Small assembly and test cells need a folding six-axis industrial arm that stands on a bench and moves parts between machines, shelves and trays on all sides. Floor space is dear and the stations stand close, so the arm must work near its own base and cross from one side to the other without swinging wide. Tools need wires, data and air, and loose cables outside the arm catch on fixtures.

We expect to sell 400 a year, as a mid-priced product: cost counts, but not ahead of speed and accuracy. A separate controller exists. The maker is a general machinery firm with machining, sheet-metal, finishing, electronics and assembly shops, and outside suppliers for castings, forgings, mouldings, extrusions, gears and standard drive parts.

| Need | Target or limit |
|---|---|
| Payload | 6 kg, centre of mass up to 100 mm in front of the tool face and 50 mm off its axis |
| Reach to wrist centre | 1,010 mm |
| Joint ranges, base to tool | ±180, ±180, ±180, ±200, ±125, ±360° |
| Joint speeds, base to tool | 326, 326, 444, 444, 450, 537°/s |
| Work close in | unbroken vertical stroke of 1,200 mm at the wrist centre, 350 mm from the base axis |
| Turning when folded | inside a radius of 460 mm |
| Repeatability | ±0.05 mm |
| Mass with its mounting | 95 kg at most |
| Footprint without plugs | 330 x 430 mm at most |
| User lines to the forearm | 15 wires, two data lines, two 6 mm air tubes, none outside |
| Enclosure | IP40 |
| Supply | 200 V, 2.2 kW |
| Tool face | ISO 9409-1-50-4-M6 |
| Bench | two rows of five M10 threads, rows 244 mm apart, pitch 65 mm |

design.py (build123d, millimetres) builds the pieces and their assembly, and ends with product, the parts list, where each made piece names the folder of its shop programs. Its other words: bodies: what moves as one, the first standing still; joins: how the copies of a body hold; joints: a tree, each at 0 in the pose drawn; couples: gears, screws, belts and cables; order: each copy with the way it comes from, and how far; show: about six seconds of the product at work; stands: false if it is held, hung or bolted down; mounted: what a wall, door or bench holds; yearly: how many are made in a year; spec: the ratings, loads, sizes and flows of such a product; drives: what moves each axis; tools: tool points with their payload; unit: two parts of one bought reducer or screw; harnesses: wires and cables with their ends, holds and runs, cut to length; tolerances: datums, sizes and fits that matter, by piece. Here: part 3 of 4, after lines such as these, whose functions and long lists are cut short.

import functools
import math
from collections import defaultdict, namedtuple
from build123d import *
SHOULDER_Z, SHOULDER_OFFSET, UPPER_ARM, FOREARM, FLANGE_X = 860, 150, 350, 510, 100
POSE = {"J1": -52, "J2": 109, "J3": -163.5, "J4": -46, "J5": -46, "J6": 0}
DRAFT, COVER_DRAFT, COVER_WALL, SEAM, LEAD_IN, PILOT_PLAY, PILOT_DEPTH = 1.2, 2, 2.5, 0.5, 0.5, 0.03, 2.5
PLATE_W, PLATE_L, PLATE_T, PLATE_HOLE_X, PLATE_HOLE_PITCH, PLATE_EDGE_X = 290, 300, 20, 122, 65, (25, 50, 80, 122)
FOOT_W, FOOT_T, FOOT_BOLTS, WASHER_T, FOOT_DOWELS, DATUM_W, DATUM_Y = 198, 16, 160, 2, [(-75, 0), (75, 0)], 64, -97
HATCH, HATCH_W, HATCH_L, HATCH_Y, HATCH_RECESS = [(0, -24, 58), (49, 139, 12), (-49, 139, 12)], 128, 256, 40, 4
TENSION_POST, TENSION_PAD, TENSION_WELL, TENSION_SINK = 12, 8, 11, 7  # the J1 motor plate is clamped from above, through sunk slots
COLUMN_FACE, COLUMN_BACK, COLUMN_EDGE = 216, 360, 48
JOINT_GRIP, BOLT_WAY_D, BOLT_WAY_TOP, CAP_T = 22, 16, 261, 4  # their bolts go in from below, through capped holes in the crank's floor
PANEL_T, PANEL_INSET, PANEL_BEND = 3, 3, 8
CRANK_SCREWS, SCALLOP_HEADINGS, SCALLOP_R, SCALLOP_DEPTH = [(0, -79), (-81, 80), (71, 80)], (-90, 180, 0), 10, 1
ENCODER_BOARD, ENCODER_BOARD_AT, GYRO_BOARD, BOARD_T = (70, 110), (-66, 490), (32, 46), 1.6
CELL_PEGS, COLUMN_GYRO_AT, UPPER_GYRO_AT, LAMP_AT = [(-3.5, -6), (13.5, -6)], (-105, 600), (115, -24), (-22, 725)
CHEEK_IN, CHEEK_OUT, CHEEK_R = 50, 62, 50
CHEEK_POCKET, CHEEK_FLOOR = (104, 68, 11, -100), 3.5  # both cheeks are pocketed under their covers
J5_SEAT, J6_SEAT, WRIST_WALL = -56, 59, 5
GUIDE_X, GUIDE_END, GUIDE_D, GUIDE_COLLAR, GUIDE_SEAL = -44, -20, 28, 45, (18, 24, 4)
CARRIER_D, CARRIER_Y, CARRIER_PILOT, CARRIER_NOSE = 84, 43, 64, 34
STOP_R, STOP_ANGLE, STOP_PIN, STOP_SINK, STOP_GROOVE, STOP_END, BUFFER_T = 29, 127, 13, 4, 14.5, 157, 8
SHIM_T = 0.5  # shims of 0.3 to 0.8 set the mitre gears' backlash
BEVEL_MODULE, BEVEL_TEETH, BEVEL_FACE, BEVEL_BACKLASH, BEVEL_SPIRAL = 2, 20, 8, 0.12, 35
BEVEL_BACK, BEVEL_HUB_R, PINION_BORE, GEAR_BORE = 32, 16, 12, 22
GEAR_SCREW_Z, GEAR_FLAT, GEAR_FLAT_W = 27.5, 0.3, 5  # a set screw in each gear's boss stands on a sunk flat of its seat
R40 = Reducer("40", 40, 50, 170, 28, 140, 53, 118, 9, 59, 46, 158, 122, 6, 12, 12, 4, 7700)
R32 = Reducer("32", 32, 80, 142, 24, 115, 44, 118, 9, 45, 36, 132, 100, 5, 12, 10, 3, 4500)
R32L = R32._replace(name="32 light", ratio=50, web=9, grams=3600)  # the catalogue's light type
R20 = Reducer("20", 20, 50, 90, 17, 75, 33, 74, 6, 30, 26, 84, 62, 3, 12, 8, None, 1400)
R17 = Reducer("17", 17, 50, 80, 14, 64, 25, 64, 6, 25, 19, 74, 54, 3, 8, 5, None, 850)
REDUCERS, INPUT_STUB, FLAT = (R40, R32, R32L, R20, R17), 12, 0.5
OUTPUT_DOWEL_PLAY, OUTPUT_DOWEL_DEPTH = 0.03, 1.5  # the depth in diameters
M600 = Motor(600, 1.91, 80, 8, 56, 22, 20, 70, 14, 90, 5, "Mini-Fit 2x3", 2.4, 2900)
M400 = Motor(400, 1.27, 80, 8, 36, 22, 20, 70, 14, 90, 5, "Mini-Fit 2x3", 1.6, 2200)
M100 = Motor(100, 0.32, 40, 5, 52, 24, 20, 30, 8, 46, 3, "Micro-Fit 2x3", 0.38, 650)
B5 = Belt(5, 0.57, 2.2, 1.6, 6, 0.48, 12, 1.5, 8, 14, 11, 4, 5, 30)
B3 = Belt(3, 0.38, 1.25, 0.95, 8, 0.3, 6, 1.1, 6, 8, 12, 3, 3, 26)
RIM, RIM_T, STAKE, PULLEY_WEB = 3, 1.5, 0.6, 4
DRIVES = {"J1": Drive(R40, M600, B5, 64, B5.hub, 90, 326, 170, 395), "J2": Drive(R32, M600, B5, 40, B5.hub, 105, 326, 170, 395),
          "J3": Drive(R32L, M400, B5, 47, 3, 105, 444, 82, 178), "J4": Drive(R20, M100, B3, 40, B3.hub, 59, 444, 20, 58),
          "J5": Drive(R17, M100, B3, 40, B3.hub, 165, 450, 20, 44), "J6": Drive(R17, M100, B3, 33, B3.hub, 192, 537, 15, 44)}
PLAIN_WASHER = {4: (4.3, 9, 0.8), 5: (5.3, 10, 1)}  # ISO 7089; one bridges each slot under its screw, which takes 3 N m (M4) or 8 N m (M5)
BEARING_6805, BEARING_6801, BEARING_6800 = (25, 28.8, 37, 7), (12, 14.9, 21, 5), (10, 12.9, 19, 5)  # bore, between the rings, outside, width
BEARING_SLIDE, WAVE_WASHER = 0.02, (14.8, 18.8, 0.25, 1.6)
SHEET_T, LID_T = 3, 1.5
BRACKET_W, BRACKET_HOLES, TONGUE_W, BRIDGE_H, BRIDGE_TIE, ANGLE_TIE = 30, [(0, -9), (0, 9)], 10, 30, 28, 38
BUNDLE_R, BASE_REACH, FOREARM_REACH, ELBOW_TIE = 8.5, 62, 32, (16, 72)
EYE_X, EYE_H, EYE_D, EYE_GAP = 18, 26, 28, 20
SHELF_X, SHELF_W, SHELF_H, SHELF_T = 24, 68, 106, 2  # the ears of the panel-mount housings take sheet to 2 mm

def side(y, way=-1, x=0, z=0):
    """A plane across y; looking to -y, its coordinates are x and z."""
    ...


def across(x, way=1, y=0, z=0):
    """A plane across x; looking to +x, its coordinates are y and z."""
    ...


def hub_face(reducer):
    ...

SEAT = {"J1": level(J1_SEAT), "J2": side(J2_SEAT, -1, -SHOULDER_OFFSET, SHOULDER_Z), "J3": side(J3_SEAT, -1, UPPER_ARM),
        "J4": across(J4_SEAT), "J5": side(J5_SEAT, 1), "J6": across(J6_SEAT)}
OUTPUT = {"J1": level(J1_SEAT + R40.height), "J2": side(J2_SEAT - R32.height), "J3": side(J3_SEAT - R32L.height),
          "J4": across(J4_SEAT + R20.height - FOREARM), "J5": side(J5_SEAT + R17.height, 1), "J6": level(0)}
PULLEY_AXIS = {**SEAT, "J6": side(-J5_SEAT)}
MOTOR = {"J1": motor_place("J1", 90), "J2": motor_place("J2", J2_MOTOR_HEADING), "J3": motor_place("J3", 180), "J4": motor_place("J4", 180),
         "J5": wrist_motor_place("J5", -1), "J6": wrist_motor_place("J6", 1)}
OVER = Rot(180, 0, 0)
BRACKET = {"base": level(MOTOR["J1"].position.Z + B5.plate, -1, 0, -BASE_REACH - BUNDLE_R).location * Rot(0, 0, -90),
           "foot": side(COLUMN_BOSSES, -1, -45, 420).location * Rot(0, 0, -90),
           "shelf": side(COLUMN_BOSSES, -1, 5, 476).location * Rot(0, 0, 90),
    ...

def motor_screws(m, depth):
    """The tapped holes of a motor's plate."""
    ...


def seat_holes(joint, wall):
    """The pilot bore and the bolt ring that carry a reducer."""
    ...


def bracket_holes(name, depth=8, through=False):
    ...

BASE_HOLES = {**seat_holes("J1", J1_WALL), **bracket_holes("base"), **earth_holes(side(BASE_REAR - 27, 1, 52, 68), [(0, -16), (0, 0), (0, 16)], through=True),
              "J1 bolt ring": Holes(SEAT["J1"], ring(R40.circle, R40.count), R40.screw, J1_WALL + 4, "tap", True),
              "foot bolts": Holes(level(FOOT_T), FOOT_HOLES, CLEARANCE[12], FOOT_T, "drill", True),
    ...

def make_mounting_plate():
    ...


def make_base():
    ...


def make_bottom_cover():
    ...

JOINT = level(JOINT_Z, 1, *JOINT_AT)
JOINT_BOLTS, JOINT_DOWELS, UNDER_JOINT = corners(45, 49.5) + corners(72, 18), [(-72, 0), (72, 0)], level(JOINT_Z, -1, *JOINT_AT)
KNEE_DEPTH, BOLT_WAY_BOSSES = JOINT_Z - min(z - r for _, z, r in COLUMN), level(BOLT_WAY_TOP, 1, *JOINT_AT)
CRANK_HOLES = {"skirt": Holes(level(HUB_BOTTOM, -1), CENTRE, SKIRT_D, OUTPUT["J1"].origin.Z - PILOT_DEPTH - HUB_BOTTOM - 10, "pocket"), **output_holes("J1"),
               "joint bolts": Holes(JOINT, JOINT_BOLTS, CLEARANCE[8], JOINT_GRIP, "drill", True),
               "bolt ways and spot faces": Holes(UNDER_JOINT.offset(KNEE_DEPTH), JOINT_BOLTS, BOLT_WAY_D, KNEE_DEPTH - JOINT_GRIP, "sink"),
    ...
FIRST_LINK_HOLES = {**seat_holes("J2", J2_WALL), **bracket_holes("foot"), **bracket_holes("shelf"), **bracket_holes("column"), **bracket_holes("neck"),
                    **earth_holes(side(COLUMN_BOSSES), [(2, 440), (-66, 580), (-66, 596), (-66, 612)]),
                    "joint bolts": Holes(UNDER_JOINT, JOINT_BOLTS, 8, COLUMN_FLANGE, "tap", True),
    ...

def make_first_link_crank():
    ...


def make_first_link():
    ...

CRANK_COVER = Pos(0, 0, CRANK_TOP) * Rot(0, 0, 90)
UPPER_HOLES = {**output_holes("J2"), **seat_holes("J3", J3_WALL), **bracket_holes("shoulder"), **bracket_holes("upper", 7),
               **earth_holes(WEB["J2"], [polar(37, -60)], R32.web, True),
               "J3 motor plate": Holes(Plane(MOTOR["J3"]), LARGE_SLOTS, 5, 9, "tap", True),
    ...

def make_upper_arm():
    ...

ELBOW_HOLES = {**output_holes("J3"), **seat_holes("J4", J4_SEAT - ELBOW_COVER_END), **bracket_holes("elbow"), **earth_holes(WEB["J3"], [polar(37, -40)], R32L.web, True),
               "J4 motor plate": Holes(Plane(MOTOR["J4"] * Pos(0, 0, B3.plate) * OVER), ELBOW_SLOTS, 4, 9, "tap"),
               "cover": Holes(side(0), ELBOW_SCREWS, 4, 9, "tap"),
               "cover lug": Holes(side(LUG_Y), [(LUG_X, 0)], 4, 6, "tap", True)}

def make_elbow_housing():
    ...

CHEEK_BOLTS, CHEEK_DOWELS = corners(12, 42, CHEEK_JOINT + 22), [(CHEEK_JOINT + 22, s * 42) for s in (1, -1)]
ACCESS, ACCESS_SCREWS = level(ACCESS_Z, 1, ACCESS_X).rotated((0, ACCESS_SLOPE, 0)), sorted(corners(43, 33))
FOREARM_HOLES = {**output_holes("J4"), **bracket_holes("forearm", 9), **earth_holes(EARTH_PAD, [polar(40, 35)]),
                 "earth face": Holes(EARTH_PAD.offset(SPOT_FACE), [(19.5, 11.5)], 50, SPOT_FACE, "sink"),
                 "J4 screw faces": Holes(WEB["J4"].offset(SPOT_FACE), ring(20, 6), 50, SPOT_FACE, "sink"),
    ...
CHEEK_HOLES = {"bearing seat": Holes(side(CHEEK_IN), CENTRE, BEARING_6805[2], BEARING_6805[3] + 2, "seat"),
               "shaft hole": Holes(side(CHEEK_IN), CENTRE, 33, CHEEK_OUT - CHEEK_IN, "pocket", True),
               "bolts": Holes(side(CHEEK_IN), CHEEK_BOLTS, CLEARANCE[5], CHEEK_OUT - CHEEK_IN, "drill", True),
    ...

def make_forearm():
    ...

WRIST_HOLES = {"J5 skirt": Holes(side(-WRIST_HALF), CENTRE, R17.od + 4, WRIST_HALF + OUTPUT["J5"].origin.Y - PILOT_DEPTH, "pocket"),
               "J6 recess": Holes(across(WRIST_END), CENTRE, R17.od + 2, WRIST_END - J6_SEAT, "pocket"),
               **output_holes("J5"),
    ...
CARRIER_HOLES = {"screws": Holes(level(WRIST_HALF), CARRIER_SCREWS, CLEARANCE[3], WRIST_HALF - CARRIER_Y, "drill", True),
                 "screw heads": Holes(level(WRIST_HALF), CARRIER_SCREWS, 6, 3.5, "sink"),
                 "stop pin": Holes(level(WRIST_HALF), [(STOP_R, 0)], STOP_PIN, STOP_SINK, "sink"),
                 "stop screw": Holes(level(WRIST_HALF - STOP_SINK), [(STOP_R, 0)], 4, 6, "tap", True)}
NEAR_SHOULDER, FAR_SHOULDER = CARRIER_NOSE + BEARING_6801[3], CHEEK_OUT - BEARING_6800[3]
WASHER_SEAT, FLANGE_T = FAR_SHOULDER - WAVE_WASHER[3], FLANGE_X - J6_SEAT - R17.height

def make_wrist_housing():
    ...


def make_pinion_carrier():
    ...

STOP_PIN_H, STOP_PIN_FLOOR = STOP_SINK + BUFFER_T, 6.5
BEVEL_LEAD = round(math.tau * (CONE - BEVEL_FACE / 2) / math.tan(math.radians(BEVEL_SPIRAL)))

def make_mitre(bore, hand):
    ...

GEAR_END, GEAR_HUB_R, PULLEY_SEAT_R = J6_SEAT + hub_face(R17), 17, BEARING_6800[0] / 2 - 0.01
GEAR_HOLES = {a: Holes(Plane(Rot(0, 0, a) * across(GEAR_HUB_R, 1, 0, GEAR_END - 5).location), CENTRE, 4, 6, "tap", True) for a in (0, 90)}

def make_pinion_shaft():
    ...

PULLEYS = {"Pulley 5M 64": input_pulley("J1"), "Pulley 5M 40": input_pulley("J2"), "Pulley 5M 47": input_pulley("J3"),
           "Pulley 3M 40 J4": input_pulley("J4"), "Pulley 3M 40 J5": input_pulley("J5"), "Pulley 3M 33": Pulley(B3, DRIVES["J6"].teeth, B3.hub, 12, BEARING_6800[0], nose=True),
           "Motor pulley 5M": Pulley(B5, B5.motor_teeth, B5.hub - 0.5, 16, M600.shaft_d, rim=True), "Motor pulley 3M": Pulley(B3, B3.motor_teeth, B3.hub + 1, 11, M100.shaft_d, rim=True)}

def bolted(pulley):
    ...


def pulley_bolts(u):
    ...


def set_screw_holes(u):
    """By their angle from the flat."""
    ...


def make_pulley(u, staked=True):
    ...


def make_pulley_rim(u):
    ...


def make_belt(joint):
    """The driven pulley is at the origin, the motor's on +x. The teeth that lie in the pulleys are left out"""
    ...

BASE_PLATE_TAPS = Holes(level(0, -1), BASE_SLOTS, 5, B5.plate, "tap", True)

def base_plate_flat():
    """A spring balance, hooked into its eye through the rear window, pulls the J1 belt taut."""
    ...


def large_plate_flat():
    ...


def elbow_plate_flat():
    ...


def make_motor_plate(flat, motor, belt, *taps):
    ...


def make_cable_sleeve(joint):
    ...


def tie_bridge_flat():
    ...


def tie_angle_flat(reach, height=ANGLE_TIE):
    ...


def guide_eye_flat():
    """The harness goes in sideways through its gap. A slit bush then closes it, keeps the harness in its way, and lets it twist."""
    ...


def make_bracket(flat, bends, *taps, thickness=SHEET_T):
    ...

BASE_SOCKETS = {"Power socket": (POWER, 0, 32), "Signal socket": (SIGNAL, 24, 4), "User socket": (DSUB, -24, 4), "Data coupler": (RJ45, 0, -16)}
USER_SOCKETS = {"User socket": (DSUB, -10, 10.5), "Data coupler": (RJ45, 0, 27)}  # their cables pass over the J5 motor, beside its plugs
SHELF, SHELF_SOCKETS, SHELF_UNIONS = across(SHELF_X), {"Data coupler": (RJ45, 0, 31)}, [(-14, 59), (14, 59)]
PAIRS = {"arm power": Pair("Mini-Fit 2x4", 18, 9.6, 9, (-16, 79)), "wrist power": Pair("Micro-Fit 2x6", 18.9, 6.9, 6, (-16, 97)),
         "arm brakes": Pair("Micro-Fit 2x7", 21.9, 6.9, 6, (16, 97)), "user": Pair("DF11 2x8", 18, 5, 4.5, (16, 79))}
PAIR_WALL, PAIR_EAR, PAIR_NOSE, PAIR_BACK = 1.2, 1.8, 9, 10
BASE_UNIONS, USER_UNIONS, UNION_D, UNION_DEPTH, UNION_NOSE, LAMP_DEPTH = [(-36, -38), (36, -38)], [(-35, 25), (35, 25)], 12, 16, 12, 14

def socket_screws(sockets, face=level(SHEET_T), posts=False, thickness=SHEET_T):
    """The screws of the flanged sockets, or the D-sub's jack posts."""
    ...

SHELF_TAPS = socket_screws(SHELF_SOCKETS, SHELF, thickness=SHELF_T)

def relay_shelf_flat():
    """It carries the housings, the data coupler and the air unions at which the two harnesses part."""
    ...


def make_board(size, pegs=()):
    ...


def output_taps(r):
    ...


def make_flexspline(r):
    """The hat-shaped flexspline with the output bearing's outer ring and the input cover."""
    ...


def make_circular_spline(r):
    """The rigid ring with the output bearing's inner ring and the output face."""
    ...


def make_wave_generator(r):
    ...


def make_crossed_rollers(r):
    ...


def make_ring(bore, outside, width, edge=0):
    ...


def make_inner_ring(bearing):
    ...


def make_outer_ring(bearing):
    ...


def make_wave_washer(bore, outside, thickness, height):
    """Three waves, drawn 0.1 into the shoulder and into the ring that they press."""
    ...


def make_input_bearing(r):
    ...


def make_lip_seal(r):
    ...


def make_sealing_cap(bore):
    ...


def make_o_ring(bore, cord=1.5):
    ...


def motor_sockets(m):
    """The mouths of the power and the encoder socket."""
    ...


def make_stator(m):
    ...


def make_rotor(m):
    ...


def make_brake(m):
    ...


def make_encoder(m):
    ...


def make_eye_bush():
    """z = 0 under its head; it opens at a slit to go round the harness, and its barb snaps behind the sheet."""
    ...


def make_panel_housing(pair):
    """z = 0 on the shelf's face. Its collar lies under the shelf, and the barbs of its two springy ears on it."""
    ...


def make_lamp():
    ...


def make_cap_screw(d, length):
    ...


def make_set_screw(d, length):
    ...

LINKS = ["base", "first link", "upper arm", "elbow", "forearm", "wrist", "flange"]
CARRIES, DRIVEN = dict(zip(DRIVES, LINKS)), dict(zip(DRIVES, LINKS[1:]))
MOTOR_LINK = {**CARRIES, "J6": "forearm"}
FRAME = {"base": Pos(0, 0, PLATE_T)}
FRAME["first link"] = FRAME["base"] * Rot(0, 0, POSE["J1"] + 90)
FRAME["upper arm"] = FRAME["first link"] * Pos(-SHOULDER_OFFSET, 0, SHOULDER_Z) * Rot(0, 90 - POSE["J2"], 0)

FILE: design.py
FRAME["elbow"] = FRAME["upper arm"] * Pos(UPPER_ARM, 0, 0) * Rot(0, 180 - POSE["J3"], 0)
FRAME["forearm"] = FRAME["elbow"] * Pos(FOREARM, 0, 0) * Rot(POSE["J4"], 0, 0)
FRAME["wrist"] = FRAME["forearm"] * Rot(0, -POSE["J5"], 0)
FRAME["flange"] = FRAME["wrist"] * across(J6_SEAT + R17.height).location * Rot(0, 0, POSE["J6"])
AXIS = {"J1": (0, 0, 1), "J2": (0, -1, 0), "J3": (0, -1, 0), "J4": (1, 0, 0), "J5": (0, -1, 0), "J6": (0, 0, 1)}
PLACES, BODIES, JOINS, NAMED = defaultdict(list), defaultdict(list, {link: [] for link in LINKS}), [], {}


def point(link, at, *local):
    return tuple((FRAME[link] * at * Pos(*local or (0, 0, 0))).position)


def way(link, at, *local):
    return tuple(Vector(point(link, at, *local)) - Vector(point(link, at)))


def place(piece, link, at=Location(), body=None, role=None):
    """Sets a copy in a link's coordinates and gives its name. body: where it turns by itself."""
    PLACES[piece].append(FRAME[link] * at)
    name = f"{piece}-{len(PLACES[piece])}"
    BODIES[body or link].append(name)
    NAMED[role] = name
    return name


def put(copies, link=None, at=Location(), *moves):
    """A step; the moves lead from its place outward."""
    step = {"put": [copies] if isinstance(copies, str) else copies}
    return {**step, "path": [way(link, at, *move) for move in moves]} if moves else step


def screws(piece, link, holes, grip, at=Location(), travel=60, then=(), body=None):
    heads = at * holes.plane.offset(grip).location
    return put([place(piece, link, heads * Pos(*p), body) for p in holes.points], link, heads, (0, 0, travel), *then)


def set_screw(d, length, shaft_d, link, at, body, angle=0, flat=FLAT):
    seat = at * Rot(0, 0, angle) * across(shaft_d / 2 - flat * (angle == 0) + length).location
    return put(place(f"Set screw M{d}x{length}", link, seat, body), link, seat, (0, 0, 50))


def pulley_steps(piece, link, at, body):
    u = PULLEYS[piece]
    outward = (0, 0, 50)
    pulley = place(piece, link, at, body, f"{body} pulley")
    steps = [put(pulley, link, at, outward)]
    if u.rim:
        rim = place(f"Pulley rim {u.belt.pitch}M", link, at * Pos(0, 0, u.hub + u.belt.teeth), body)
        JOINS.append([pulley, rim, "stake"])
        steps = [{"group": f"{body} pulley", "steps": [put(pulley), put(rim, link, at, outward)]}, put(f"@{body} pulley", link, at, outward)]
    if bolted(u):
        return steps + [screws(f"Screw M{u.reducer.end_screw}x{PULLEY_WEB + 2 * u.reducer.end_screw}", link, pulley_bolts(u), 0, at, body=body)]
    return steps + [set_screw(h.d, 2 * h.d, u.shaft_d, link, at * Pos(0, 0, h.plane.origin.Z), body, angle) for angle, h in set_screw_holes(u).items()]


def reducer_group(joint, pulley=None):
    """A reducer with its O-ring, its pulley or gear, its dowel and its cable sleeve."""
    r, link, driven, seat, shaft = DRIVES[joint].reducer, CARRIES[joint], DRIVEN[joint], SEAT[joint].location, f"{joint} input"
    fixed, output = seat * Rot(0, 0, 180 / r.count * (joint == "J5")), OUTPUT[joint].location
    inner = seat * Rot(0, 0, 180 / BEVEL_TEETH * (joint == "J6"))
    unit = [place(f"Flexspline {r.name}", link, fixed), place(f"Circular spline {r.name}", driven, output * Pos(0, 0, -r.height), role=f"{joint} output"),
            place(f"Wave generator {r.name}", link, inner, shaft, shaft), place(f"Crossed-roller bearing {r.name}", link, seat),
            place(f"Lip seal {r.name}", link, seat * Pos(0, 0, r.flange - 2.5)),
            place(f"Input bearing {r.name}", link, seat * Pos(0, 0, -r.pilot)), place(f"Input bearing {r.name}", driven, output * Pos(0, 0, -7))]
    steps = [put(unit), put(place(f"O-ring {r.pilot_d + 1}", link, seat * Pos(0, 0, 0.6)), link, seat, (0, 0, -40))]
    if pulley:
        steps += pulley_steps(pulley, link, seat * Pos(0, 0, hub_face(r)) * OVER, shaft)
    else:
        apex = inner * Pos(0, 0, -J6_SEAT)
        bench = [put(place("Gear hub", link, apex, shaft)), put(pressed([place("Mitre gear", link, apex, shaft)], "Gear hub-1"), link, seat, (0, 0, -30)),
                 set_screw(4, 5, GEAR_BORE, link, apex * Pos(0, 0, GEAR_SCREW_Z), shaft, flat=GEAR_FLAT)]
        steps += [{"group": "mitre gear", "steps": bench}, put("@mitre gear", link, seat, (0, 0, -40)),
                  *(set_screw(4, 5, r.shaft_d, link, apex * Pos(0, 0, GEAR_END - 5), shaft, angle) for angle in GEAR_HOLES)]
    dowel = place(f"Dowel {r.screw}x{2 * r.screw + 2}", driven, output * Pos(-r.out_circle / 2, 0, -OUTPUT_DOWEL_DEPTH * r.screw))
    JOINS.append([dowel, NAMED[f"{joint} output"], "glue"])  # slid to the floor with a film of anaerobic retaining compound, cured before the link goes on
    steps.append(put(dowel, link, seat, (0, 0, 20)))
    if joint != "J5":
        steps.append(put(place(f"Cable sleeve {r.name}", driven, output), link, seat, (0, 0, 130)))
    return {"group": f"{joint} reducer", "steps": steps}


def reducer_steps(joint, pulley, screw):
    r, link = DRIVES[joint].reducer, CARRIES[joint]
    return [reducer_group(joint, pulley), put(f"@{joint} reducer", link, SEAT[joint].location, (0, 0, 130)),
            screws(screw, link, seat_holes(joint, 0)[f"{joint} bolt ring"], r.flange, travel=110)]


def output_screws(joint, screw, travel):
    r = DRIVES[joint].reducer
    return screws(screw, DRIVEN[joint], output_taps(r), r.web, OUTPUT[joint].location * Pos(0, 0, -r.height), travel)


def motor_steps(joint, plate, holes, *moves):
    """A motor with its plate and pulley goes in, the belt goes on, and the plate is screwed down with the belt taut."""
    d, link, at, rotor = DRIVES[joint], MOTOR_LINK[joint], MOTOR[joint], f"{joint} rotor"
    m, axis = d.motor, PULLEY_AXIS[joint]
    unit = [place(f"Motor stator {m.watts} W", link, at, role=f"{joint} stator"), place(f"Motor rotor {m.watts} W", link, at, rotor, rotor),
            place(f"Brake {m.watts} W", link, at, role=f"{joint} brake"), place(f"Encoder {m.watts} W", link, at, role=f"{joint} encoder")]
    bench = [put(unit), *pulley_steps(f"Motor pulley {d.belt.pitch}M", link, at * Pos(0, 0, d.belt.stand - PULLEYS[f"Motor pulley {d.belt.pitch}M"].hub), rotor),
             put(place(plate, link, at), link, at, (0, 0, 40)), screws("Screw M5x14" if m.screw == 5 else "Screw M3x8", link, motor_screws(m, d.belt.plate), m.flange, at, 110)]
    toward = axis.to_local_coords(at.position)
    belt = axis.location * Rot(0, 0, math.degrees(math.atan2(toward.Y, toward.X))) * Pos(0, 0, hub_face(d.reducer) - d.hub - d.belt.teeth / 2)
    if joint == "J1":
        wells = holes._replace(plane=Plane(at * Pos(0, 0, d.belt.plate + holes.depth - TENSION_SINK)))
        clamp = [screws("Washer M5", link, wells, 0), screws("Screw M5x30", link, wells, PLAIN_WASHER[5][2])]
    else:
        way_in = {"travel": 60 if moves[1:] else 130, "then": moves[1:]}
        clamp = [screws(f"Washer M{holes.d}", link, holes, d.belt.plate, **way_in),
                 screws("Screw M5x14" if holes.d == 5 else "Screw M4x10", link, holes, d.belt.plate + PLAIN_WASHER[holes.d][2], **way_in)]
    return [{"group": f"{joint} motor", "steps": bench}, put(f"@{joint} motor", link, at, *moves),
            {**put(place(f"Belt {joint}", link, belt)), "in_place": "wound"},  # an endless belt, slipped over the driven pulley's open end
            *clamp]


def bracket_steps(piece, name, link, *moves, thickness=SHEET_T):
    return [put(place(piece, link, BRACKET[name], role=f"{name} bracket"), link, BRACKET[name], *moves),
            screws("Screw M4x8", link, bracket_holes(name)[f"{name} bracket"], thickness, travel=190)]

def fitted_bracket_steps(piece, name, link, fittings, *moves, thickness=SHEET_T):
    """A bracket that gets its fittings on the bench."""
    first, fixing = bracket_steps(piece, name, link, *moves, thickness=thickness)
    return [{"group": f"{name} bracket", "steps": [put(first["put"]), *fittings]}, {**first, "put": [f"@{name} bracket"]}, fixing]


def eye_steps(name, link, *moves):
    at = BRACKET[name] * across(EYE_X).location * Pos(0, EYE_H)
    bush = place("Eye bush", link, at)
    steps = fitted_bracket_steps("Guide eye", name, link, [put(bush, link, at, (0, 0, 20))], *moves)
    JOINS.append([bush, NAMED[f"{name} bracket"], "snap"])
    return steps


def earth_steps(link, holes, travel=60):
    """Each screw leaves room for one ring terminal on its lock washer."""
    steps = [screws("Earth lock washer", link, holes, 0, travel=travel), screws("Earth screw", link, holes, 1.3, travel=travel)]
    NAMED[f"{link} earth"] = list(zip(steps[1]["put"], (holes.plane.location * Pos(*p, 0.5) for p in holes.points)))
    return steps


def board_steps(piece, link, holes, role):
    return [put(place(piece, link, holes.plane.location, role=role), link, holes.plane.location, (0, 0, 150)), screws("Screw M3x8", link, holes, BOARD_T, travel=150)]


def socket_steps(link, face, sockets, unions, thickness=SHEET_T):
    """The sockets and air unions of a plate, on the bench."""
    out, back, posts = (0, 0, 40), face * Pos(0, 0, -thickness), socket_screws(sockets, Plane.XY, True)
    steps = [put([place(name, link, face * Pos(x, y), role=f"{link} {name}") for name, (_, x, y) in sockets.items()], link, face, out),
             screws("Button screw M3x6", link, socket_screws(sockets, Plane.XY), 1.5, face),
             put([place("Air union", link, face * Pos(*p), role=f"{link} air {k + 1}") for k, p in enumerate(unions)], link, face, out),
             put([place("Union nut", link, back * Pos(*p, -4)) for p in unions], link, face, (0, 0, -40))]
    if posts.points:
        steps += [screws("Jack post", link, posts, 1.5, face), put([place("Jack nut", link, back * Pos(*p, -2)) for p in posts.points], link, face, (0, 0, -40))]
    return steps


def shelf_steps(link):
    face = BRACKET["shelf"] * SHELF.location
    housings = [place(f"Panel housing {pair.plug}", link, face * Pos(*pair.at), role=f"{name} housing") for name, pair in PAIRS.items()]
    fittings = [*socket_steps(link, face, SHELF_SOCKETS, SHELF_UNIONS, SHELF_T), put(housings, link, face, (0, 0, -30))]
    JOINS.extend([housing, "Relay shelf-1", "snap"] for housing in housings)
    return fitted_bracket_steps("Relay shelf", "shelf", link, fittings, (0, 0, 140), thickness=SHELF_T)


def panel_steps(piece, link, fixing, sockets, unions):
    at = fixing.plane.location
    bench = [put(place(piece, link, at)), *socket_steps(link, at * Pos(0, 0, SHEET_T), sockets, unions)]
    return [{"group": piece, "steps": bench}, put(f"@{piece}", link, at, (0, 0, 45), (0, 130, 0)), screws("Button screw M4x10", link, fixing, SHEET_T, then=[(0, 160, 0)])]


def cover_steps(piece, link, at, outward, screw, grip, *patterns):
    return [put(place(piece, link, at), link, Location(), outward), *(screws(screw, link, holes, grip, travel=110) for holes in patterns)]


def bearing(name, link, at, inner_body, outer_link):
    outer = FRAME[outer_link].inverse() * FRAME[link] * at
    return [place(f"Bearing {name} inner ring", link, at, inner_body), place(f"Bearing {name} outer ring", outer_link, outer)]


def pressed(copies, into):
    JOINS.extend([copy, into, "press"] for copy in copies)
    return copies


def base_steps():
    link, h = "base", BASE_HOLES
    return [put(place("Base", link)), *reducer_steps("J1", "Pulley 5M 64", "Screw M6x40"), *motor_steps("J1", "Base motor plate", h["J1 motor plate"], (-190, 0, 0)),
            *bracket_steps("Base tie angle", "base", link, (0, 0, 20), (30, 0, 0), (0, 0, 120)), *earth_steps(link, h["earth screws"]),
            screws("Earth lock washer", link, h["outer earth screw"], 0), screws("Earth screw", link, h["outer earth screw"], 0.5)]


def first_link_steps():
    link, h = "first link", FIRST_LINK_HOLES
    dowels = pressed([place("Dowel 6x14", link, JOINT.location * Pos(*p, -8)) for p in JOINT_DOWELS], "First link crank-1")
    bench = [put(place("First link crank", link)), put(dowels, link, Location(), (0, 0, 30)), put(place("First link", link), link, Location(), (0, 0, 40)),
             screws("Screw M8x40", link, h["joint bolts"], JOINT_GRIP, travel=150),  # 24 N m, with a long straight bit
             put(pressed([place("Bolt cap", link, BOLT_WAY_BOSSES.location * Pos(*p, -1) * OVER) for p in JOINT_BOLTS], "First link crank-1"), link, Location(), (0, 0, -40))]
    return [{"group": link, "steps": bench}, put(f"@{link}", link, Location(), (0, 0, 80)), output_screws("J1", "Screw M6x25", 130), screws("Screw plug", link, h["tooling holes"], 0),
            *bracket_steps("Tie bridge", "foot", link, (0, 0, 10), (-60, 0, 0), (0, 0, 130)), *bracket_steps("Tie bridge", "column", link, (0, 0, 140)),
            *shelf_steps(link), *eye_steps("neck", link, (0, 0, 10), (-25, 25, 0), (0, 0, 130)), *earth_steps(link, h["earth screws"], 150),
            *board_steps("Encoder board", link, h["encoder board"], "encoder board"), *board_steps("Gyro board", link, h["gyro board"], "gyro 1"),
            screws("Lamp", link, h["lamp"], 0), *reducer_steps("J2", "Pulley 5M 40", "Screw M5x35"),
            *motor_steps("J2", "Large motor plate", h["J2 motor plate"], (0, 0, 150))]


def upper_arm_steps():
    link, h = "upper arm", UPPER_HOLES
    return [put(place("Upper arm", link), link, Location(), (0, -80, 0)), output_screws("J2", "Screw M5x20", 90), *earth_steps(link, h["earth screws"]),
            *board_steps("Gyro board", link, h["gyro board"], "gyro 2"), *bracket_steps("Tie bridge", "shoulder", link, (0, 0, 80)),
            *eye_steps("upper", link, (0, 0, 10), (0, 20, 0), (0, 0, 120)), *reducer_steps("J3", "Pulley 5M 47", "Screw M5x35"),
            *motor_steps("J3", "Large motor plate", h["J3 motor plate"], (0, 0, 130))]


def elbow_steps():
    link, h = "elbow", ELBOW_HOLES
    return [put(place("Elbow housing", link), link, Location(), (0, -70, 0)), output_screws("J3", "Screw M5x20", 130), *earth_steps(link, h["earth screws"], 130),
            *bracket_steps("Elbow tie angle", "elbow", link, (0, 0, 3), (16, 0, 0), (0, 0, 120)), *reducer_steps("J4", "Pulley 3M 40 J4", "Screw M3x25"),
            *motor_steps("J4", "Elbow motor plate", h["J4 motor plate"], (0, 0, -25), (-70, 0, 0))]


def forearm_steps():
    link, h = "forearm", FOREARM_HOLES
    return [put(place("Forearm", link), link, Location(), (80, 0, 0)), output_screws("J4", "Screw M3x14", 220),
            *bracket_steps("Forearm tie angle", "forearm", link, (0, 0, 10), (20, 0, 0), (0, 0, 200)), *earth_steps(link, h["earth screws"], 200)]


def wrist_steps():
    link, h, j5, pinion = "wrist", WRIST_HOLES, side(0, 1).location, "J6 pinion"
    near, far = (bearing(name, link, j5 * Pos(0, 0, z), pinion, link) for name, z in (("6801", CARRIER_NOSE), ("6800", FAR_SHOULDER)))
    pressed([near[0], far[0]], "Pinion shaft-1")  # each by its inner ring, while the shaft stands on its gear end
    shaft = [put(place("Pinion shaft", link, j5, pinion)), put(pressed([place("Mitre pinion", link, j5, pinion)], "Pinion shaft-1"), link, j5, (0, 0, -30)),
             set_screw(4, 8, PINION_BORE, link, j5 * Pos(0, 0, GEAR_SCREW_Z), pinion, flat=GEAR_FLAT), put(near, link, j5, (0, 0, 50))]
    carrier = [put(place("Pinion carrier", link, j5)), {"group": "mitre pinion", "steps": shaft}, put("@mitre pinion", link, j5, (0, 0, -70)),
               put(place("Wave washer", link, j5 * Pos(0, 0, WASHER_SEAT)), link, j5, (0, 0, 30)), put(far, link, j5, (0, 0, 30)),
               screws("Stop pin", link, CARRIER_HOLES["stop screw"], 0, j5), screws("Screw M4x12", link, CARRIER_HOLES["stop screw"], STOP_PIN_FLOOR, j5)]
    guide = [put(place("Wrist cable guide", link, h["guide screws"].plane.location)),
             put(pressed([place("Sleeve seal", link, across(GUIDE_END - GUIDE_SEAL[2]).location)], "Wrist cable guide-1"), link, Location(), (20, 0, 0))]
    bench = [put(place("Wrist housing", link)), reducer_group("J5", "Pulley 3M 40 J5"), put("@J5 reducer", link, j5, (0, 0, -40)), output_screws("J5", "Screw M3x12", 110),
             put(pressed([place("Sealing cap", link, OUTPUT["J5"].offset(0.5).location)], "Wrist housing-1"), link, j5, (0, 0, 100)),  # keeps the gears' grease from the J5 belt
             *reducer_steps("J6", None, "Screw M3x20"), put(place("O-ring 26", "flange", Pos(0, 0, 0.6)), "flange", Location(), (0, 0, 30)),
             put(place("Tool flange", "flange"), "flange", Location(), (0, 0, 30)), output_screws("J6", "Screw M3x12", 40),
             {"group": "cable guide", "steps": guide}, put("@cable guide", link, Location(), (-80, 0, 0)), screws("Screw M3x8", link, h["guide screws"], 3),
             screws("Screw plug", link, h["grease port"], 0),
             put(place("Carrier shim", link, h["carrier screws"].plane.location), link, j5, (0, 0, 30)),
             {"group": "pinion carrier", "steps": carrier}, {**put("@pinion carrier", link, j5, (0, 0, 8), (0, 0, 52)), "lead": -BEVEL_LEAD, "at": point(link, j5)},  # the spiral teeth wind into mesh
             screws("Screw M3x8", link, h["carrier screws"], 2.5 + SHIM_T)]
    support = bearing("6805", link, j5 * Pos(0, 0, CHEEK_IN + 1), None, "forearm")
    pressed(support[:1], "Pinion carrier-1")
    link, h, floor = "forearm", FOREARM_HOLES, side(CHEEK_OUT - CHEEK_FLOOR).location
    buffers = [place("Stop buffer", link, at) for at in (floor, floor * Pos(0, 0, BUFFER_T) * OVER)]
    JOINS.extend([buffer, "Support cheek-1", "glue"] for buffer in buffers)
    cheek = [put(place("Support cheek", link)), put(buffers, link, j5, (0, 0, -30))]
    return [{"group": "wrist", "steps": bench}, put("@wrist", link, j5, (0, 0, 60)), screws("Screw M3x12", link, h["J5 bolt ring"], 0),
            put(support, link, j5, (0, 0, 40)),
            put(pressed([place("Dowel 4x10", link, h["cheek dowels"].plane.location * Pos(*p, -5)) for p in CHEEK_DOWELS], "Forearm-1"), link, j5, (0, 0, 40)),
            {"group": "support cheek", "steps": cheek}, put("@support cheek", link, j5, (0, 0, 50)), screws("Screw M5x16", link, h["cheek bolts"], 6),
            *pulley_steps("Pulley 3M 33", "wrist", PULLEY_AXIS["J6"].location * Pos(0, 0, hub_face(R17)) * OVER, pinion),
            *motor_steps("J5", "Wrist motor plate", h["J5 motor plate"], (0, 0, 130)), *motor_steps("J6", "Wrist motor plate", h["J6 motor plate"], (0, 0, 130))]


def closing_steps():
    h, lid = {**CRANK_HOLES, **FIRST_LINK_HOLES}, UPPER_HOLES["lid"]
    return [*panel_steps("Connector plate", "base", BASE_HOLES["connector plate"], BASE_SOCKETS, BASE_UNIONS),
            *panel_steps("User plate", "forearm", FOREARM_HOLES["user plate"], USER_SOCKETS, USER_UNIONS),
            *cover_steps("Bottom cover", "base", Pos(0, 0, HATCH_RECESS - LID_T), (0, 0, -30), "Button screw M4x8", LID_T, BASE_HOLES["bottom cover"]),
            *cover_steps("Forearm lid", "forearm", ACCESS.location, (5, 0, 40), "Button screw M3x6", LID_T, FOREARM_HOLES["lid"]._replace(points=ACCESS_SCREWS)),
            *cover_steps("Crank cover", "first link", CRANK_COVER, (0, -20, 60), "Button screw M4x10", PANEL_T - SCALLOP_DEPTH, h["crank cover, front"], h["crank cover, slope"]),
            *cover_steps("Upper arm cover", "upper arm", Location(), (-20, -40, 0), "Screw M4x10", COVER_WALL, UPPER_HOLES["cover"]),
            *cover_steps("Column cover", "first link", side(COLUMN_FACE).location * Rot(0, 0, -90), (300, 0, 0), "Button screw M4x10", PANEL_T, h["column cover"], h["column cover, lip"]),
            *cover_steps("Upper arm lid", "upper arm", lid.plane.location, (0, 40, 0), "Button screw M4x8", LID_T, lid),
            *cover_steps("Elbow cover", "elbow", Location(), (0, -110, 0), "Screw M4x8", COVER_WALL, ELBOW_HOLES["cover"], ELBOW_HOLES["cover lug"]),
            *cover_steps("Forearm cover", "forearm", side(-CHEEK_OUT).location, (0, -40, 0), "Screw M3x8", COVER_WALL, FOREARM_HOLES["J5 cover"]),
            *cover_steps("Forearm cover", "forearm", side(CHEEK_OUT, 1).location, (0, 40, 0), "Screw M3x8", COVER_WALL, FOREARM_HOLES["J6 cover"], CHEEK_HOLES["J6 cover"])]


def mounting_steps():
    """The finished arm is hoisted by its eyebolts, and let down on the plate's dowels."""
    link, bolts = "base", BASE_HOLES["foot bolts"]
    return [put(place("Mounting plate", link, Pos(0, 0, -PLATE_T))),
            put(pressed([place("Dowel 8x20", link, Pos(*p, -13)) for p in FOOT_DOWELS], "Mounting plate-1"), link, Location(), (0, 0, 30)),
            put("@arm", link, Location(), (0, 0, 40)),
            *(put(place(piece, link, bolts.plane.location * Pos(x, y, z)), link, Location(), (0, 0, 50), (2 * x, 0, 0)) for piece, z in (("Washer M12", -WASHER_T), ("Screw M12x35", 0)) for x, y in bolts.points)]


ORDER = [{"group": "arm", "steps": base_steps() + first_link_steps() + upper_arm_steps() + elbow_steps() + forearm_steps() + wrist_steps() + closing_steps()}, *mounting_steps()]


# ================================================================ harness
# The drivers, the brake outputs and the two-channel stop circuit stand in the controller; the stop drops motor power and the brakes' 24 V.
# Rails, all but the last from the controller through the base's sockets:
#   200 V three-phase, one servo driver an axis: J1 and J2 4.1 A (10 at peak torque), J3 2.8 A (6.2), J4 to J6 0.9 A (2.7); U, V, W and PE from the power socket to each motor
#   24 V, 2 A: one output for each spring-applied brake (0.4 A on J1 to J3, 0.25 A beyond) and one for the motor-power lamp, by the same socket
#   5 V, 0.5 A: signal socket to the encoder board, fused there; on to six encoders (an RS-485 pair each) and two gyros (one shared pair) in screened cables
#   3.6 V from the encoder board's lithium cell: the encoders' turn counters, in the encoder cables
# The Mini-Fit housings take high-current contacts of 13 A.
# Screens: each has a contact of its own at both ends, apart from 0 V. The boards lead them through plated holes to bare bosses of the earthed castings,
# the encoders to their case, and the signal socket to its shell.
# Earth: besides each motor's PE, a bonding wire leads from the base to the column, and from there one each to upper arm, elbow and forearm: 0.06 ohm at the most.
# User lines from the base to the forearm: 15 cores of 1 A in two screened cables (the 16th contact takes the screens), two Cat 5e lines, two 6 mm air tubes.
PHASE_WIRE = {M600: ("AWG20", 4.1, 0.4), M400: ("AWG22", 2.8, 0.4), M100: ("AWG24", 0.9, 0.25)}
COLOURS = ["brown", "red", "orange", "yellow", "green", "blue", "violet", "grey", "white", "black"]
PANEL = {"base": (BASE_HOLES["connector plate"].plane.offset(SHEET_T).location, BASE_SOCKETS, BASE_UNIONS),
         "first link": (BRACKET["shelf"] * SHELF.location, SHELF_SOCKETS, SHELF_UNIONS),
         "forearm": (FOREARM_HOLES["user plate"].plane.offset(SHEET_T).location, USER_SOCKETS, USER_UNIONS)}
# The two harnesses part behind the column cover, at the relay shelf
PAIR_PINS = {"J2": ("arm power", 0), "J3": ("arm power", 4), "J4": ("wrist power", 0), "J5": ("wrist power", 4), "J6": ("wrist power", 8)}


def end(copy, by, link, at, **more):
    return {"on": copy, "by": by, "at": point(link, at), "out": way(link, at, 0, 0, 1), "row": way(link, at, 1, 0, 0), **more}


def panel_end(link, name, by, mouth=0, front=False, **more):
    face, sockets, _ = PANEL[link]
    s, x, y = sockets[name]
    return end(NAMED[f"{link} {name}"], by, link, face * Pos(x, y) * Pos(*s.mouths[mouth][:2]) * (Pos(0, 0, s.shroud) if front else Pos(0, 0, -s.depth) * OVER), **more)


def line_ends(name, link, front=False):
    """The ends of the two data lines and the two air tubes at one side of a plate."""
    face, _, unions = PANEL[link]
    mouth = Pos(0, 0, UNION_NOSE) if front else Pos(0, 0, -UNION_DEPTH) * OVER
    return {**{f"{name} data {k + 1}": panel_end(link, "Data coupler", "RJ45", k, front, keyed="numbered boots") for k in (0, 1)},
            **{f"{name} air {k}": end(NAMED[f"{link} air {k}"], "fitting", link, face * Pos(*p) * mouth) for k, p in enumerate(unions, 1)}}


def housing_ends():
    face = PANEL["first link"][0]
    return housed_in_place({name: end(NAMED["shelf bracket"], pair.plug, "first link", face * Pos(*pair.at, -PAIR_BACK) * OVER, drawn=NAMED[f"{name} housing"], mates=f"Arm.{name}") for name, pair in PAIRS.items()})


def plug_ends():
    face = PANEL["first link"][0]
    return {name: end(NAMED[f"{name} housing"], pair.plug, "first link", face * Pos(*pair.at, PAIR_NOSE), mates=f"Base.{name}") for name, pair in PAIRS.items()}


def earth_end(link, screw, heading):
    copy, at = NAMED[f"{link} earth"][screw]
    return end(copy, "ring M4", link, at * Rot(0, 0, heading + 180) * Rot(0, -90, 0))


def motor_ends(*joints):
    return {f"{j} {use}": end(NAMED[f"{j} {part}"], by, MOTOR_LINK[j], MOTOR[j] * mouth.location, keyed="axis number on a sleeve") for j in joints
            for (use, part, by), mouth in zip((("motor", "brake", DRIVES[j].motor.plug), ("encoder", "encoder", "JST PH 7")), motor_sockets(DRIVES[j].motor))}


def board_ends(*sockets):
    return {f"board {k}": {"board": NAMED["encoder board"], "ref": f"J{k}", "keyed": "socket number on a sleeve"} for k in sockets}


def gyro_end(name):
    return {name: {"board": NAMED[name], "ref": "J1"}}


def housed_in_place(ends):
    """Ends that pass the hollow joints as bare contacts."""
    return {name: {**entry, "fitted_in_place": True} for name, entry in ends.items()}


def tie(name, link, reach=None, height=ANGLE_TIE):
    at, along = ((reach + BUNDLE_R, 0, height), (0, 0, 1)) if reach else ((BRIDGE_TIE, 0, BRIDGE_H + BUNDLE_R + 1.5), (1, 0, 0))
    return {name: {"tie": NAMED[f"{name} bracket"], "at": point(link, BRACKET[name], *at), "along": way(link, BRACKET[name], *along)}}


def breakout(link, at, along):
    return {"at": point(link, Pos(*at)), "along": way(link, Location(), *along)}


def led(link, *points):
    return [point(link, Pos(*p)) for p in points]


def through(joint, *heights):
    """Points on a reducer's axis, so far above its seat."""
    return [point(CARRIES[joint], SEAT[joint].location, 0, 0, z) for z in heights]


def through_eye(name, link):
    return [point(link, BRACKET[name] * across(EYE_X).location, 0, EYE_H, z) for z in (-14, 10)]


def lead(net, start, finish, size, colour, *amps):
    """A fine-stranded robot wire."""
    return [net, start, finish, f"{size} PTFE flex 600 V {colour}", *amps]


def contacts(joint, where):
    """The contacts of a motor's U, V, W, PE and brake: at the base's socket, at the plug pairs, or on the motor."""
    k = list(DRIVES).index(joint)
    power, brake = {"socket": (("power", 4 * k), ("brakes", 2 * k)), "pairs": (PAIR_PINS.get(joint), ("arm brakes", 2 * k)), "motor": ((f"{joint} motor", 0), (f"{joint} motor", 4))}[where]
    return [f"{plug}.{first + n + 1}" for (plug, first), count in ((power, 4), (brake, 2)) for n in range(count)]


def motor_wires(joint, starts, finishes):
    size, amps, brake = PHASE_WIRE[DRIVES[joint].motor]
    kinds = [(f"{joint} U", size, "red", amps), (f"{joint} V", size, "white", amps), (f"{joint} W", size, "black", amps), ("PE", size, "green-yellow"),
             (f"{joint} brake+", "AWG26", "yellow", brake), (f"{joint} brake-", "AWG26", "blue", brake)]
    return [lead(net, a, b, *kind) for (net, *kind), a, b in zip(kinds, starts, finishes)]


def arm_wires(start, finish, *lamp):
    return [*(wire for j in PAIR_PINS for wire in motor_wires(j, contacts(j, start), contacts(j, finish))),
            *(lead(f"lamp{pole}", *(f"{plug}.{first + k}" for plug, first in lamp), "AWG26", colour, 0.02) for k, (pole, colour) in enumerate((("+", "orange"), ("-", "grey"))))]


def screened(start, finish, nets, d, amps, first=1, mm2=0.08, drains=1):
    """drains: the contacts after the cores' that take the screen."""
    return {"kind": f"{len(nets)}x{mm2} screened twisted-pair robot cable", "d": d, "from": start, "to": finish,
            "cores": [[net, str(first + k), str(first + k), COLOURS[k % 10], amps if net.startswith(("+5V", "GND", "user")) else 0.02] for k, net in enumerate(nets + ["SCREEN"] * drains)]}


def encoder_cable(k):
    return screened(f"board {k}", f"J{k} encoder", ["+5V", "GND", f"E{k}+", f"E{k}-", "VBAT", "GND"], 3.4, 0.07)


def user_lines(plate):
    """From a connector plate to the column."""
    nets = [*(f"user {k}" for k in range(1, 16)), "screen"]
    return [*(screened(f"{plate} user", "user", nets[k:k + 8], 3.8, 1, k + 1, 0.1, 0) for k in (0, 8)),
            *({"kind": kind, "d": d, "from": f"{plate} {use} {k}", "to": f"shelf {use} {k}"} for use, kind, d in (("data", "Cat5e slim robot cable", 3.8), ("air", "PU hose 6x4", 6)) for k in (1, 2))]


# Both are cut, crimped and tested on the bench. The arm harness is threaded from the column outward with bare contacts; beyond J2 its housings and
# data plugs go on in place, and it is tested again. The base harness's contacts are pushed into the shelf's housings once they have passed J1.
# Each joint twists a long free length between two ties; the guide eyes only keep it in its way.
HARNESSES = [{
    "name": "Base", "after": "Belt J2-1",
    "ends": {"power": panel_end("base", "Power socket", "Mini-Fit 2x12"), "brakes": panel_end("base", "Power socket", "Micro-Fit 2x7", 1), "signal": panel_end("base", "Signal socket", "JST PHD 20"),
             "base user": panel_end("base", "User socket", "JST PHD 16"), **line_ends("base", "base"), **line_ends("shelf", "first link"), **housing_ends(), **motor_ends("J1"), **board_ends(1, 9),
             **{f"earth {k + 1}": earth_end("base", k, 180) for k in range(3)}, "column earth": earth_end("first link", 0, 180)},
    "holds": {**tie("base", "base", BASE_REACH), **tie("foot", "first link"),
              "inlet": breakout("base", (-22, 166, 90), (-1, -0.4, -0.5)), "rear": breakout("base", (-51, 105, 48), (0, -1, 0))},
    "runs": [
        ["power", 44, "inlet"],
        ["brakes", 45, "inlet"],
        ["earth 1", 75, *led("base", (16, 182, 86)), "inlet"],
        ["earth 2", 80, *led("base", (18, 180, 78)), "inlet"],
        ["earth 3", 85, *led("base", (20, 178, 68)), "inlet"],
        ["J1 motor", 110, *led("base", (16, 174, 44), (20, 168, 74)), "inlet"],
        ["inlet", 95, *led("base", (-51, 144, 62)), "rear"],
        ["J1 encoder", 140, *led("base", (-12, 174, 20), (-44, 170, 26)), "rear"],
        ["signal", 115, "rear"],
        ["base user", 150, *led("base", (-10, 174, 72), (-50, 150, 56)), "rear"],
        ["base data 1", 115, *led("base", (-22, 160, 55), (-49, 144, 52)), "rear"],
        ["base data 2", 105, *led("base", (-30, 160, 58), (-51, 144, 54)), "rear"],
        ["base air 1", 160, *led("base", (0, 178, 28), (-46, 156, 38)), "rear"],
        ["base air 2", 105, "rear"],
        {"via": ["rear", 170, *led("base", (-50, 55, 30), (-25, 18, 24), (-3, 2, 48)), "base"], "cover": "ties"},
        {"via": ["base", 570, *through("J1", -30, 50), *led("first link", (6, 22, 246), (26, 110, 256), (0, 215, 274), (-38, 285, 318)), "foot"], "cover": "braid"},
        ["foot", 83, *led("first link", (-50, 299, 432)), "board 9"],
        ["foot", 95, *led("first link", (-62, 300, 432)), "board 1"],
        ["foot", 95, *led("first link", (-38, 308, 436)), "column earth"],
        ["foot", 99, "shelf data 1"],
        ["foot", 88, "shelf data 2"],
        ["foot", 123, "shelf air 1"],
        ["foot", 107, "shelf air 2"],
        ["foot", 135, "arm power"],
        ["foot", 145, "wrist power"],
        ["foot", 130, "arm brakes"],
        ["foot", 120, "user"]],
    "wires": [*motor_wires("J1", [c.replace("power.4", "earth 2.1") for c in contacts("J1", "socket")], contacts("J1", "motor")), *arm_wires("socket", "pairs", ("brakes", 13), ("arm brakes", 13)),
              lead("PE", "power.4", "earth 1.1", "AWG16", "green-yellow"), lead("PE", "earth 3.1", "column earth.1", "AWG16", "green-yellow")],
    "cables": [screened("signal", "board 9", ["+5VIN", "+5VIN", "GND", "GND", *(f"E{k}{s}" for k in range(1, 7) for s in "+-"), "G+", "G-"], 5.6, 0.25, drains=2), encoder_cable(1), *user_lines("base")]
}, {
    "name": "Arm", "after": "Belt J6-1",
    "ends": {**plug_ends(), **line_ends("shelf", "first link", True), **motor_ends("J2"), **board_ends(*range(2, 9)), **gyro_end("gyro 1"),
             **housed_in_place({**motor_ends("J3", "J4", "J5", "J6"), **gyro_end("gyro 2"), **line_ends("forearm", "forearm"), "forearm user": panel_end("forearm", "User socket", "JST PHD 16")}),
             "lamp": end("Lamp-1", "JST PH 2", "first link", FIRST_LINK_HOLES["lamp"].plane.offset(-LAMP_DEPTH).location * OVER),
             **{f"earth {k}": earth_end("first link", k, 0) for k in (1, 2, 3)},
             **{f"{link} earth": earth_end(link, 0, heading) for link, heading in (("upper arm", 30), ("elbow", 230), ("forearm", 125))}},
    "holds": {**tie("column", "first link"), **tie("shoulder", "upper arm"), **tie("elbow", "elbow", *ELBOW_TIE), **tie("forearm", "forearm", FOREARM_REACH), "root": breakout("forearm", (-313, 1, -1), (1, 0, 0))},
    "runs": [
        ["column", 100, "shelf data 1"],
        ["column", 100, "shelf data 2"],
        ["column", 125, "shelf air 1"],
        ["column", 125, "shelf air 2"],
        ["column", 120, "arm power"],
        ["column", 132, "wrist power"],
        ["column", 130, "arm brakes"],
        ["column", 126, *led("first link", (-10, 262, 545), (-4, 290, 590)), "user"],
        ["column", 95, "earth 1"],
        ["column", 85, "earth 2"],
        ["column", 80, "earth 3"],
        ["column", 170, *led("first link", (-25, 298, 570), (-80, 303, 526)), "board 2"],
        ["column", 160, *led("first link", (-20, 296, 568), (-60, 303, 527)), "board 3"],
        ["column", 145, *led("first link", (-18, 296, 570), (-40, 303, 530)), "board 4"],
        ["column", 185, *led("first link", (-20, 288, 565), (-70, 298, 512)), "board 5"],
        ["column", 170, *led("first link", (-18, 288, 565), (-48, 298, 512)), "board 6"],
        ["column", 150, *led("first link", (-25, 302, 580), (-70, 304, 540)), "board 7"],
        ["column", 135, *led("first link", (-18, 302, 580), (-50, 304, 540)), "board 8"],
        ["column", 150, *led("first link", (-30, 298, 590), (-92, 302, 582)), "gyro 1"],
        ["column", 130, *led("first link", (-25, 302, 600), (-72, 312, 612)), "J2 motor"],
        ["column", 145, *led("first link", (-25, 306, 596), (-72, 322, 618)), "J2 encoder"],
        ["column", 175, *led("first link", (-22, 306, 608), (-34, 320, 660), (-26, 326, 712)), "lamp"],
        {"via": ["column", 540, *led("first link", (6, 300, 680), (19, 304, 735), (8, 310, 783)), *through_eye("neck", "first link"),
         *led("first link", (-85, 311, 857), (-116, 294, 869), (-143, 253, 865), (-153, 203, 860)), *led("upper arm", (-2, 154, 0), (8, 129, 5), (22, 115, 13)), "shoulder"], "cover": "braid"},
        ["shoulder", 130, *led("upper arm", (76, 114, 30), (100, 142, 14)), "J3 motor"],
        ["shoulder", 150, *led("upper arm", (78, 114, 32), (102, 150, 14)), "J3 encoder"],
        ["shoulder", 148, *led("upper arm", (80, 112, 28), (110, 140, -14)), "gyro 2"],
        ["shoulder", 115, *led("upper arm", (66, 112, 22), (62, 130, -8)), "upper arm earth"],
        {"via": ["shoulder", 540, *led("upper arm", (86, 114, 52), (127, 138, 60), (173, 156, 60), (210, 162, 56)), *through_eye("upper", "upper arm")[::-1],
         *led("upper arm", (290, 174, 34), (316, 169, 24), (338, 148, 13), (352, 115, 3), (354, 70, -1)), *led("elbow", (-1, 28, -6), (-12, -1, -20), (-19, -22, -32)), "elbow"], "cover": "braid"},
        ["elbow", 100, *led("elbow", (-10, -76, -32), (22, -86, -14)), "J4 motor"],
        ["elbow", 100, *led("elbow", (-17, -76, -32), (-2, -88, -16)), "J4 encoder"],
        ["elbow", 148, *led("elbow", (-8, -68, -40), (10, -40, -42), (10, 15, -38)), "elbow earth"],
        # A loop in the elbow's cap gives J4 the length to twist in
        {"via": ["elbow", 425, *led("elbow", (-26, -72, -31), (-44, -84, -6), (-46, -68, 32), (-28, -30, 54), (6, 2, 48), (48, 11, 24)), *through("J4", -28, 35), "root"], "cover": "braid"},
        # The air tubes bear less twist than the cables. They lie loose in the braid and pass beside the forearm's tie, so that they twist all the way to their unions.
        ["root", 18, "forearm"],
        ["root", 185, *led("forearm", (-292, 6, 12), (-258, 12, 44), (-232, -18, 46), (-205, -35, 28)), "forearm air 1"],
        ["root", 185, *led("forearm", (-292, -8, 12), (-258, -12, 42), (-232, 18, 42), (-205, 35, 28)), "forearm air 2"],
        ["forearm", 85, *led("forearm", (-272, -4, 18), (-256, -7, 36)), "J6 motor"],
        ["forearm", 125, *led("forearm", (-274, -6, 22), (-258, -22, 42)), "J6 encoder"],
        ["forearm", 125, *led("forearm", (-268, 6, 22), (-215, 10, 36)), "J5 motor"],
        ["forearm", 142, *led("forearm", (-266, 10, 16), (-236, 26, 40), (-208, 27, 38)), "J5 encoder"],
        ["forearm", 115, *led("forearm", (-276, 10, 10), (-296, 18, 36), (-322, 16, 38)), "forearm earth"],
        # Slack, so that the user plate can be drawn off to connect it
        ["forearm", 172, *led("forearm", (-272, 14, 18), (-250, 14, 42), (-228, -20, 36), (-200, -16, 17)), "forearm user"],
        ["forearm", 154, *led("forearm", (-275, -16, 14), (-264, -38, 30), (-243, -34, 44), (-222, -12, 31)), "forearm data 1"],
        ["forearm", 154, *led("forearm", (-275, 16, 14), (-264, 38, 30), (-243, 34, 44), (-222, 12, 31)), "forearm data 2"]],
    "wires": [*arm_wires("pairs", "motor", ("arm brakes", 13), ("lamp", 1)),
              *(lead("PE", f"earth {k}.1", f"{link} earth.1", "AWG18", "green-yellow") for k, link in enumerate(LINKS[2:5], 1))],
    "cables": [*(encoder_cable(k) for k in range(2, 7)), *(screened(f"board {6 + k}", f"gyro {k}", ["+5V", "GND", "G+", "G-"], 3, 0.03) for k in (1, 2)), *user_lines("forearm")]}]


# ================================================================ assembly
def copies(piece, shape):
    return [at * shape for at in PLACES[piece]]


if __name__ == "__main__":
    assembly = Compound(children=[
        *copies("Base", make_base()),  # Base
        *copies("Flexspline 40", make_flexspline(R40)),  # Flexspline 40
        *copies("Circular spline 40", make_circular_spline(R40)),  # Circular spline 40
        *copies("Wave generator 40", make_wave_generator(R40)),  # Wave generator 40
        *copies("Crossed-roller bearing 40", make_crossed_rollers(R40)),  # Crossed-roller bearing 40
        *copies("Lip seal 40", make_lip_seal(R40)),  # Lip seal 40
        *copies("Input bearing 40", make_input_bearing(R40)),  # Input bearing 40

        *copies("Pulley 5M 64", make_pulley(PULLEYS["Pulley 5M 64"])),  # Pulley 5M 64
        *copies("Cable sleeve 40", make_cable_sleeve("J1")),  # Cable sleeve 40
        *copies("Base motor plate", make_motor_plate(base_plate_flat(), M600, B5, BASE_PLATE_TAPS)),  # Base motor plate
        *copies("Flexspline 32", make_flexspline(R32)),  # Flexspline 32
        *copies("Circular spline 32", make_circular_spline(R32)),  # Circular spline 32
        *copies("Wave generator 32", make_wave_generator(R32)),  # Wave generator 32
        *copies("Crossed-roller bearing 32", make_crossed_rollers(R32)),  # Crossed-roller bearing 32
        *copies("Lip seal 32", make_lip_seal(R32)),  # Lip seal 32
        *copies("Input bearing 32", make_input_bearing(R32)),  # Input bearing 32
        *copies("O-ring 119", make_o_ring(119)),  # O-ring 119
        *copies("Pulley 5M 40", make_pulley(PULLEYS["Pulley 5M 40"])),  # Pulley 5M 40
        *copies("Cable sleeve 32", make_cable_sleeve("J2")),  # Cable sleeve 32
        *copies("Motor stator 600 W", make_stator(M600)),  # Motor stator 600 W
        *copies("Motor rotor 600 W", make_rotor(M600)),  # Motor rotor 600 W
        *copies("Brake 600 W", make_brake(M600)),  # Brake 600 W
        *copies("Encoder 600 W", make_encoder(M600)),  # Encoder 600 W
        *copies("Motor pulley 5M", make_pulley(PULLEYS["Motor pulley 5M"])),  # Motor pulley 5M
        *copies("Pulley rim 5M", make_pulley_rim(PULLEYS["Motor pulley 5M"])),  # Pulley rim 5M
        *copies("Large motor plate", make_motor_plate(large_plate_flat(), M600, B5)),  # Large motor plate
        *copies("Belt J1", make_belt("J1")),  # Belt J1
        *copies("Base tie angle", make_bracket(*tie_angle_flat(BASE_REACH))),  # Base tie angle
        *copies("Earth lock washer", make_ring(4.3, 8, 0.5)),  # Earth lock washer
        *copies("Earth screw", make_cap_screw(4, 8)),  # Earth screw
        *copies("Bottom cover", make_bottom_cover()),  # Bottom cover
        *copies("Mounting plate", make_mounting_plate()),  # Mounting plate
        *copies("Washer M12", make_ring(13, 20, WASHER_T)),  # Washer M12
        *copies("Washer M5", make_ring(*PLAIN_WASHER[5])),  # Washer M5
        *copies("Washer M4", make_ring(*PLAIN_WASHER[4])),  # Washer M4
        *copies("First link crank", make_first_link_crank()),  # First link crank
        *copies("First link", make_first_link()),  # First link
        *copies("Bolt cap", make_sealing_cap(BOLT_WAY_D)),  # Bolt cap
        *copies("Tie bridge", make_bracket(*tie_bridge_flat())),  # Tie bridge
        *copies("Guide eye", make_bracket(*guide_eye_flat())),  # Guide eye
        *copies("Eye bush", make_eye_bush()),  # Eye bush
        *copies("Relay shelf", make_bracket(*relay_shelf_flat(), SHELF_TAPS, thickness=SHELF_T)),  # Relay shelf
        *copies("Panel housing Mini-Fit 2x4", make_panel_housing(PAIRS["arm power"])),  # Panel housing Mini-Fit 2x4
        *copies("Panel housing Micro-Fit 2x6", make_panel_housing(PAIRS["wrist power"])),  # Panel housing Micro-Fit 2x6
        *copies("Panel housing Micro-Fit 2x7", make_panel_housing(PAIRS["arm brakes"])),  # Panel housing Micro-Fit 2x7
        *copies("Panel housing DF11 2x8", make_panel_housing(PAIRS["user"])),  # Panel housing DF11 2x8
        *copies("Screw plug", make_set_screw(10, 8)),  # Screw plug
        *copies("Encoder board", make_board(ENCODER_BOARD, CELL_PEGS)),  # Encoder board
        *copies("Gyro board", make_board(GYRO_BOARD)),  # Gyro board
        *copies("Lamp", make_lamp()),  # Lamp
        *copies("Belt J2", make_belt("J2")),  # Belt J2
        *copies("Upper arm", make_upper_arm()),  # Upper arm
        *copies("Flexspline 32 light", make_flexspline(R32L)),  # Flexspline 32 light
        *copies("Circular spline 32 light", make_circular_spline(R32L)),  # Circular spline 32 light
        *copies("Wave generator 32 light", make_wave_generator(R32L)),  # Wave generator 32 light
        *copies("Crossed-roller bearing 32 light", make_crossed_rollers(R32L)),  # Crossed-roller bearing 32 light
        *copies("Lip seal 32 light", make_lip_seal(R32L)),  # Lip seal 32 light
        *copies("Input bearing 32 light", make_input_bearing(R32L)),  # Input bearing 32 light
        *copies("Pulley 5M 47", make_pulley(PULLEYS["Pulley 5M 47"])),  # Pulley 5M 47
        *copies("Cable sleeve 32 light", make_cable_sleeve("J3")),  # Cable sleeve 32 light
        *copies("Motor stator 400 W", make_stator(M400)),  # Motor stator 400 W
        *copies("Motor rotor 400 W", make_rotor(M400)),  # Motor rotor 400 W
        *copies("Brake 400 W", make_brake(M400)),  # Brake 400 W
        *copies("Encoder 400 W", make_encoder(M400)),  # Encoder 400 W
        *copies("Belt J3", make_belt("J3")),  # Belt J3
        *copies("Elbow housing", make_elbow_housing()),  # Elbow housing
        *copies("Elbow tie angle", make_bracket(*tie_angle_flat(*ELBOW_TIE))),  # Elbow tie angle
        *copies("Flexspline 20", make_flexspline(R20)),  # Flexspline 20
        *copies("Circular spline 20", make_circular_spline(R20)),  # Circular spline 20
        *copies("Wave generator 20", make_wave_generator(R20)),  # Wave generator 20
        *copies("Crossed-roller bearing 20", make_crossed_rollers(R20)),  # Crossed-roller bearing 20
        *copies("Lip seal 20", make_lip_seal(R20)),  # Lip seal 20
        *copies("Input bearing 20", make_input_bearing(R20)),  # Input bearing 20
        *copies("O-ring 75", make_o_ring(75)),  # O-ring 75
        *copies("Pulley 3M 40 J4", make_pulley(PULLEYS["Pulley 3M 40 J4"])),  # Pulley 3M 40 J4
        *copies("Cable sleeve 20", make_cable_sleeve("J4")),  # Cable sleeve 20
        *copies("Motor stator 100 W", make_stator(M100)),  # Motor stator 100 W
        *copies("Motor rotor 100 W", make_rotor(M100)),  # Motor rotor 100 W
        *copies("Brake 100 W", make_brake(M100)),  # Brake 100 W
        *copies("Encoder 100 W", make_encoder(M100)),  # Encoder 100 W
        *copies("Motor pulley 3M", make_pulley(PULLEYS["Motor pulley 3M"])),  # Motor pulley 3M
        *copies("Pulley rim 3M", make_pulley_rim(PULLEYS["Motor pulley 3M"])),  # Pulley rim 3M
        *copies("Elbow motor plate", make_motor_plate(elbow_plate_flat(), M100, B3)),  # Elbow motor plate
        *copies("Belt J4", make_belt("J4")),  # Belt J4
        *copies("Forearm", make_forearm()),  # Forearm
        *copies("Forearm tie angle", make_bracket(*tie_angle_flat(FOREARM_REACH))),  # Forearm tie angle
        *copies("Bearing 6800 inner ring", make_inner_ring(BEARING_6800)),  # Bearing 6800 inner ring
        *copies("Bearing 6800 outer ring", make_outer_ring(BEARING_6800)),  # Bearing 6800 outer ring
        *copies("Bearing 6801 inner ring", make_inner_ring(BEARING_6801)),  # Bearing 6801 inner ring
        *copies("Bearing 6801 outer ring", make_outer_ring(BEARING_6801)),  # Bearing 6801 outer ring
        *copies("Wave washer", make_wave_washer(*WAVE_WASHER)),  # Wave washer
        *copies("Pinion carrier", make_pinion_carrier()),  # Pinion carrier
        *copies("Mitre pinion", make_mitre(PINION_BORE, -1)),  # Mitre pinion
        *copies("Pinion shaft", make_pinion_shaft()),  # Pinion shaft
        *copies("Wrist housing", make_wrist_housing()),  # Wrist housing
        *copies("Flexspline 17", make_flexspline(R17)),  # Flexspline 17
        *copies("Circular spline 17", make_circular_spline(R17)),  # Circular spline 17
        *copies("Wave generator 17", make_wave_generator(R17)),  # Wave generator 17
        *copies("Crossed-roller bearing 17", make_crossed_rollers(R17)),  # Crossed-roller bearing 17
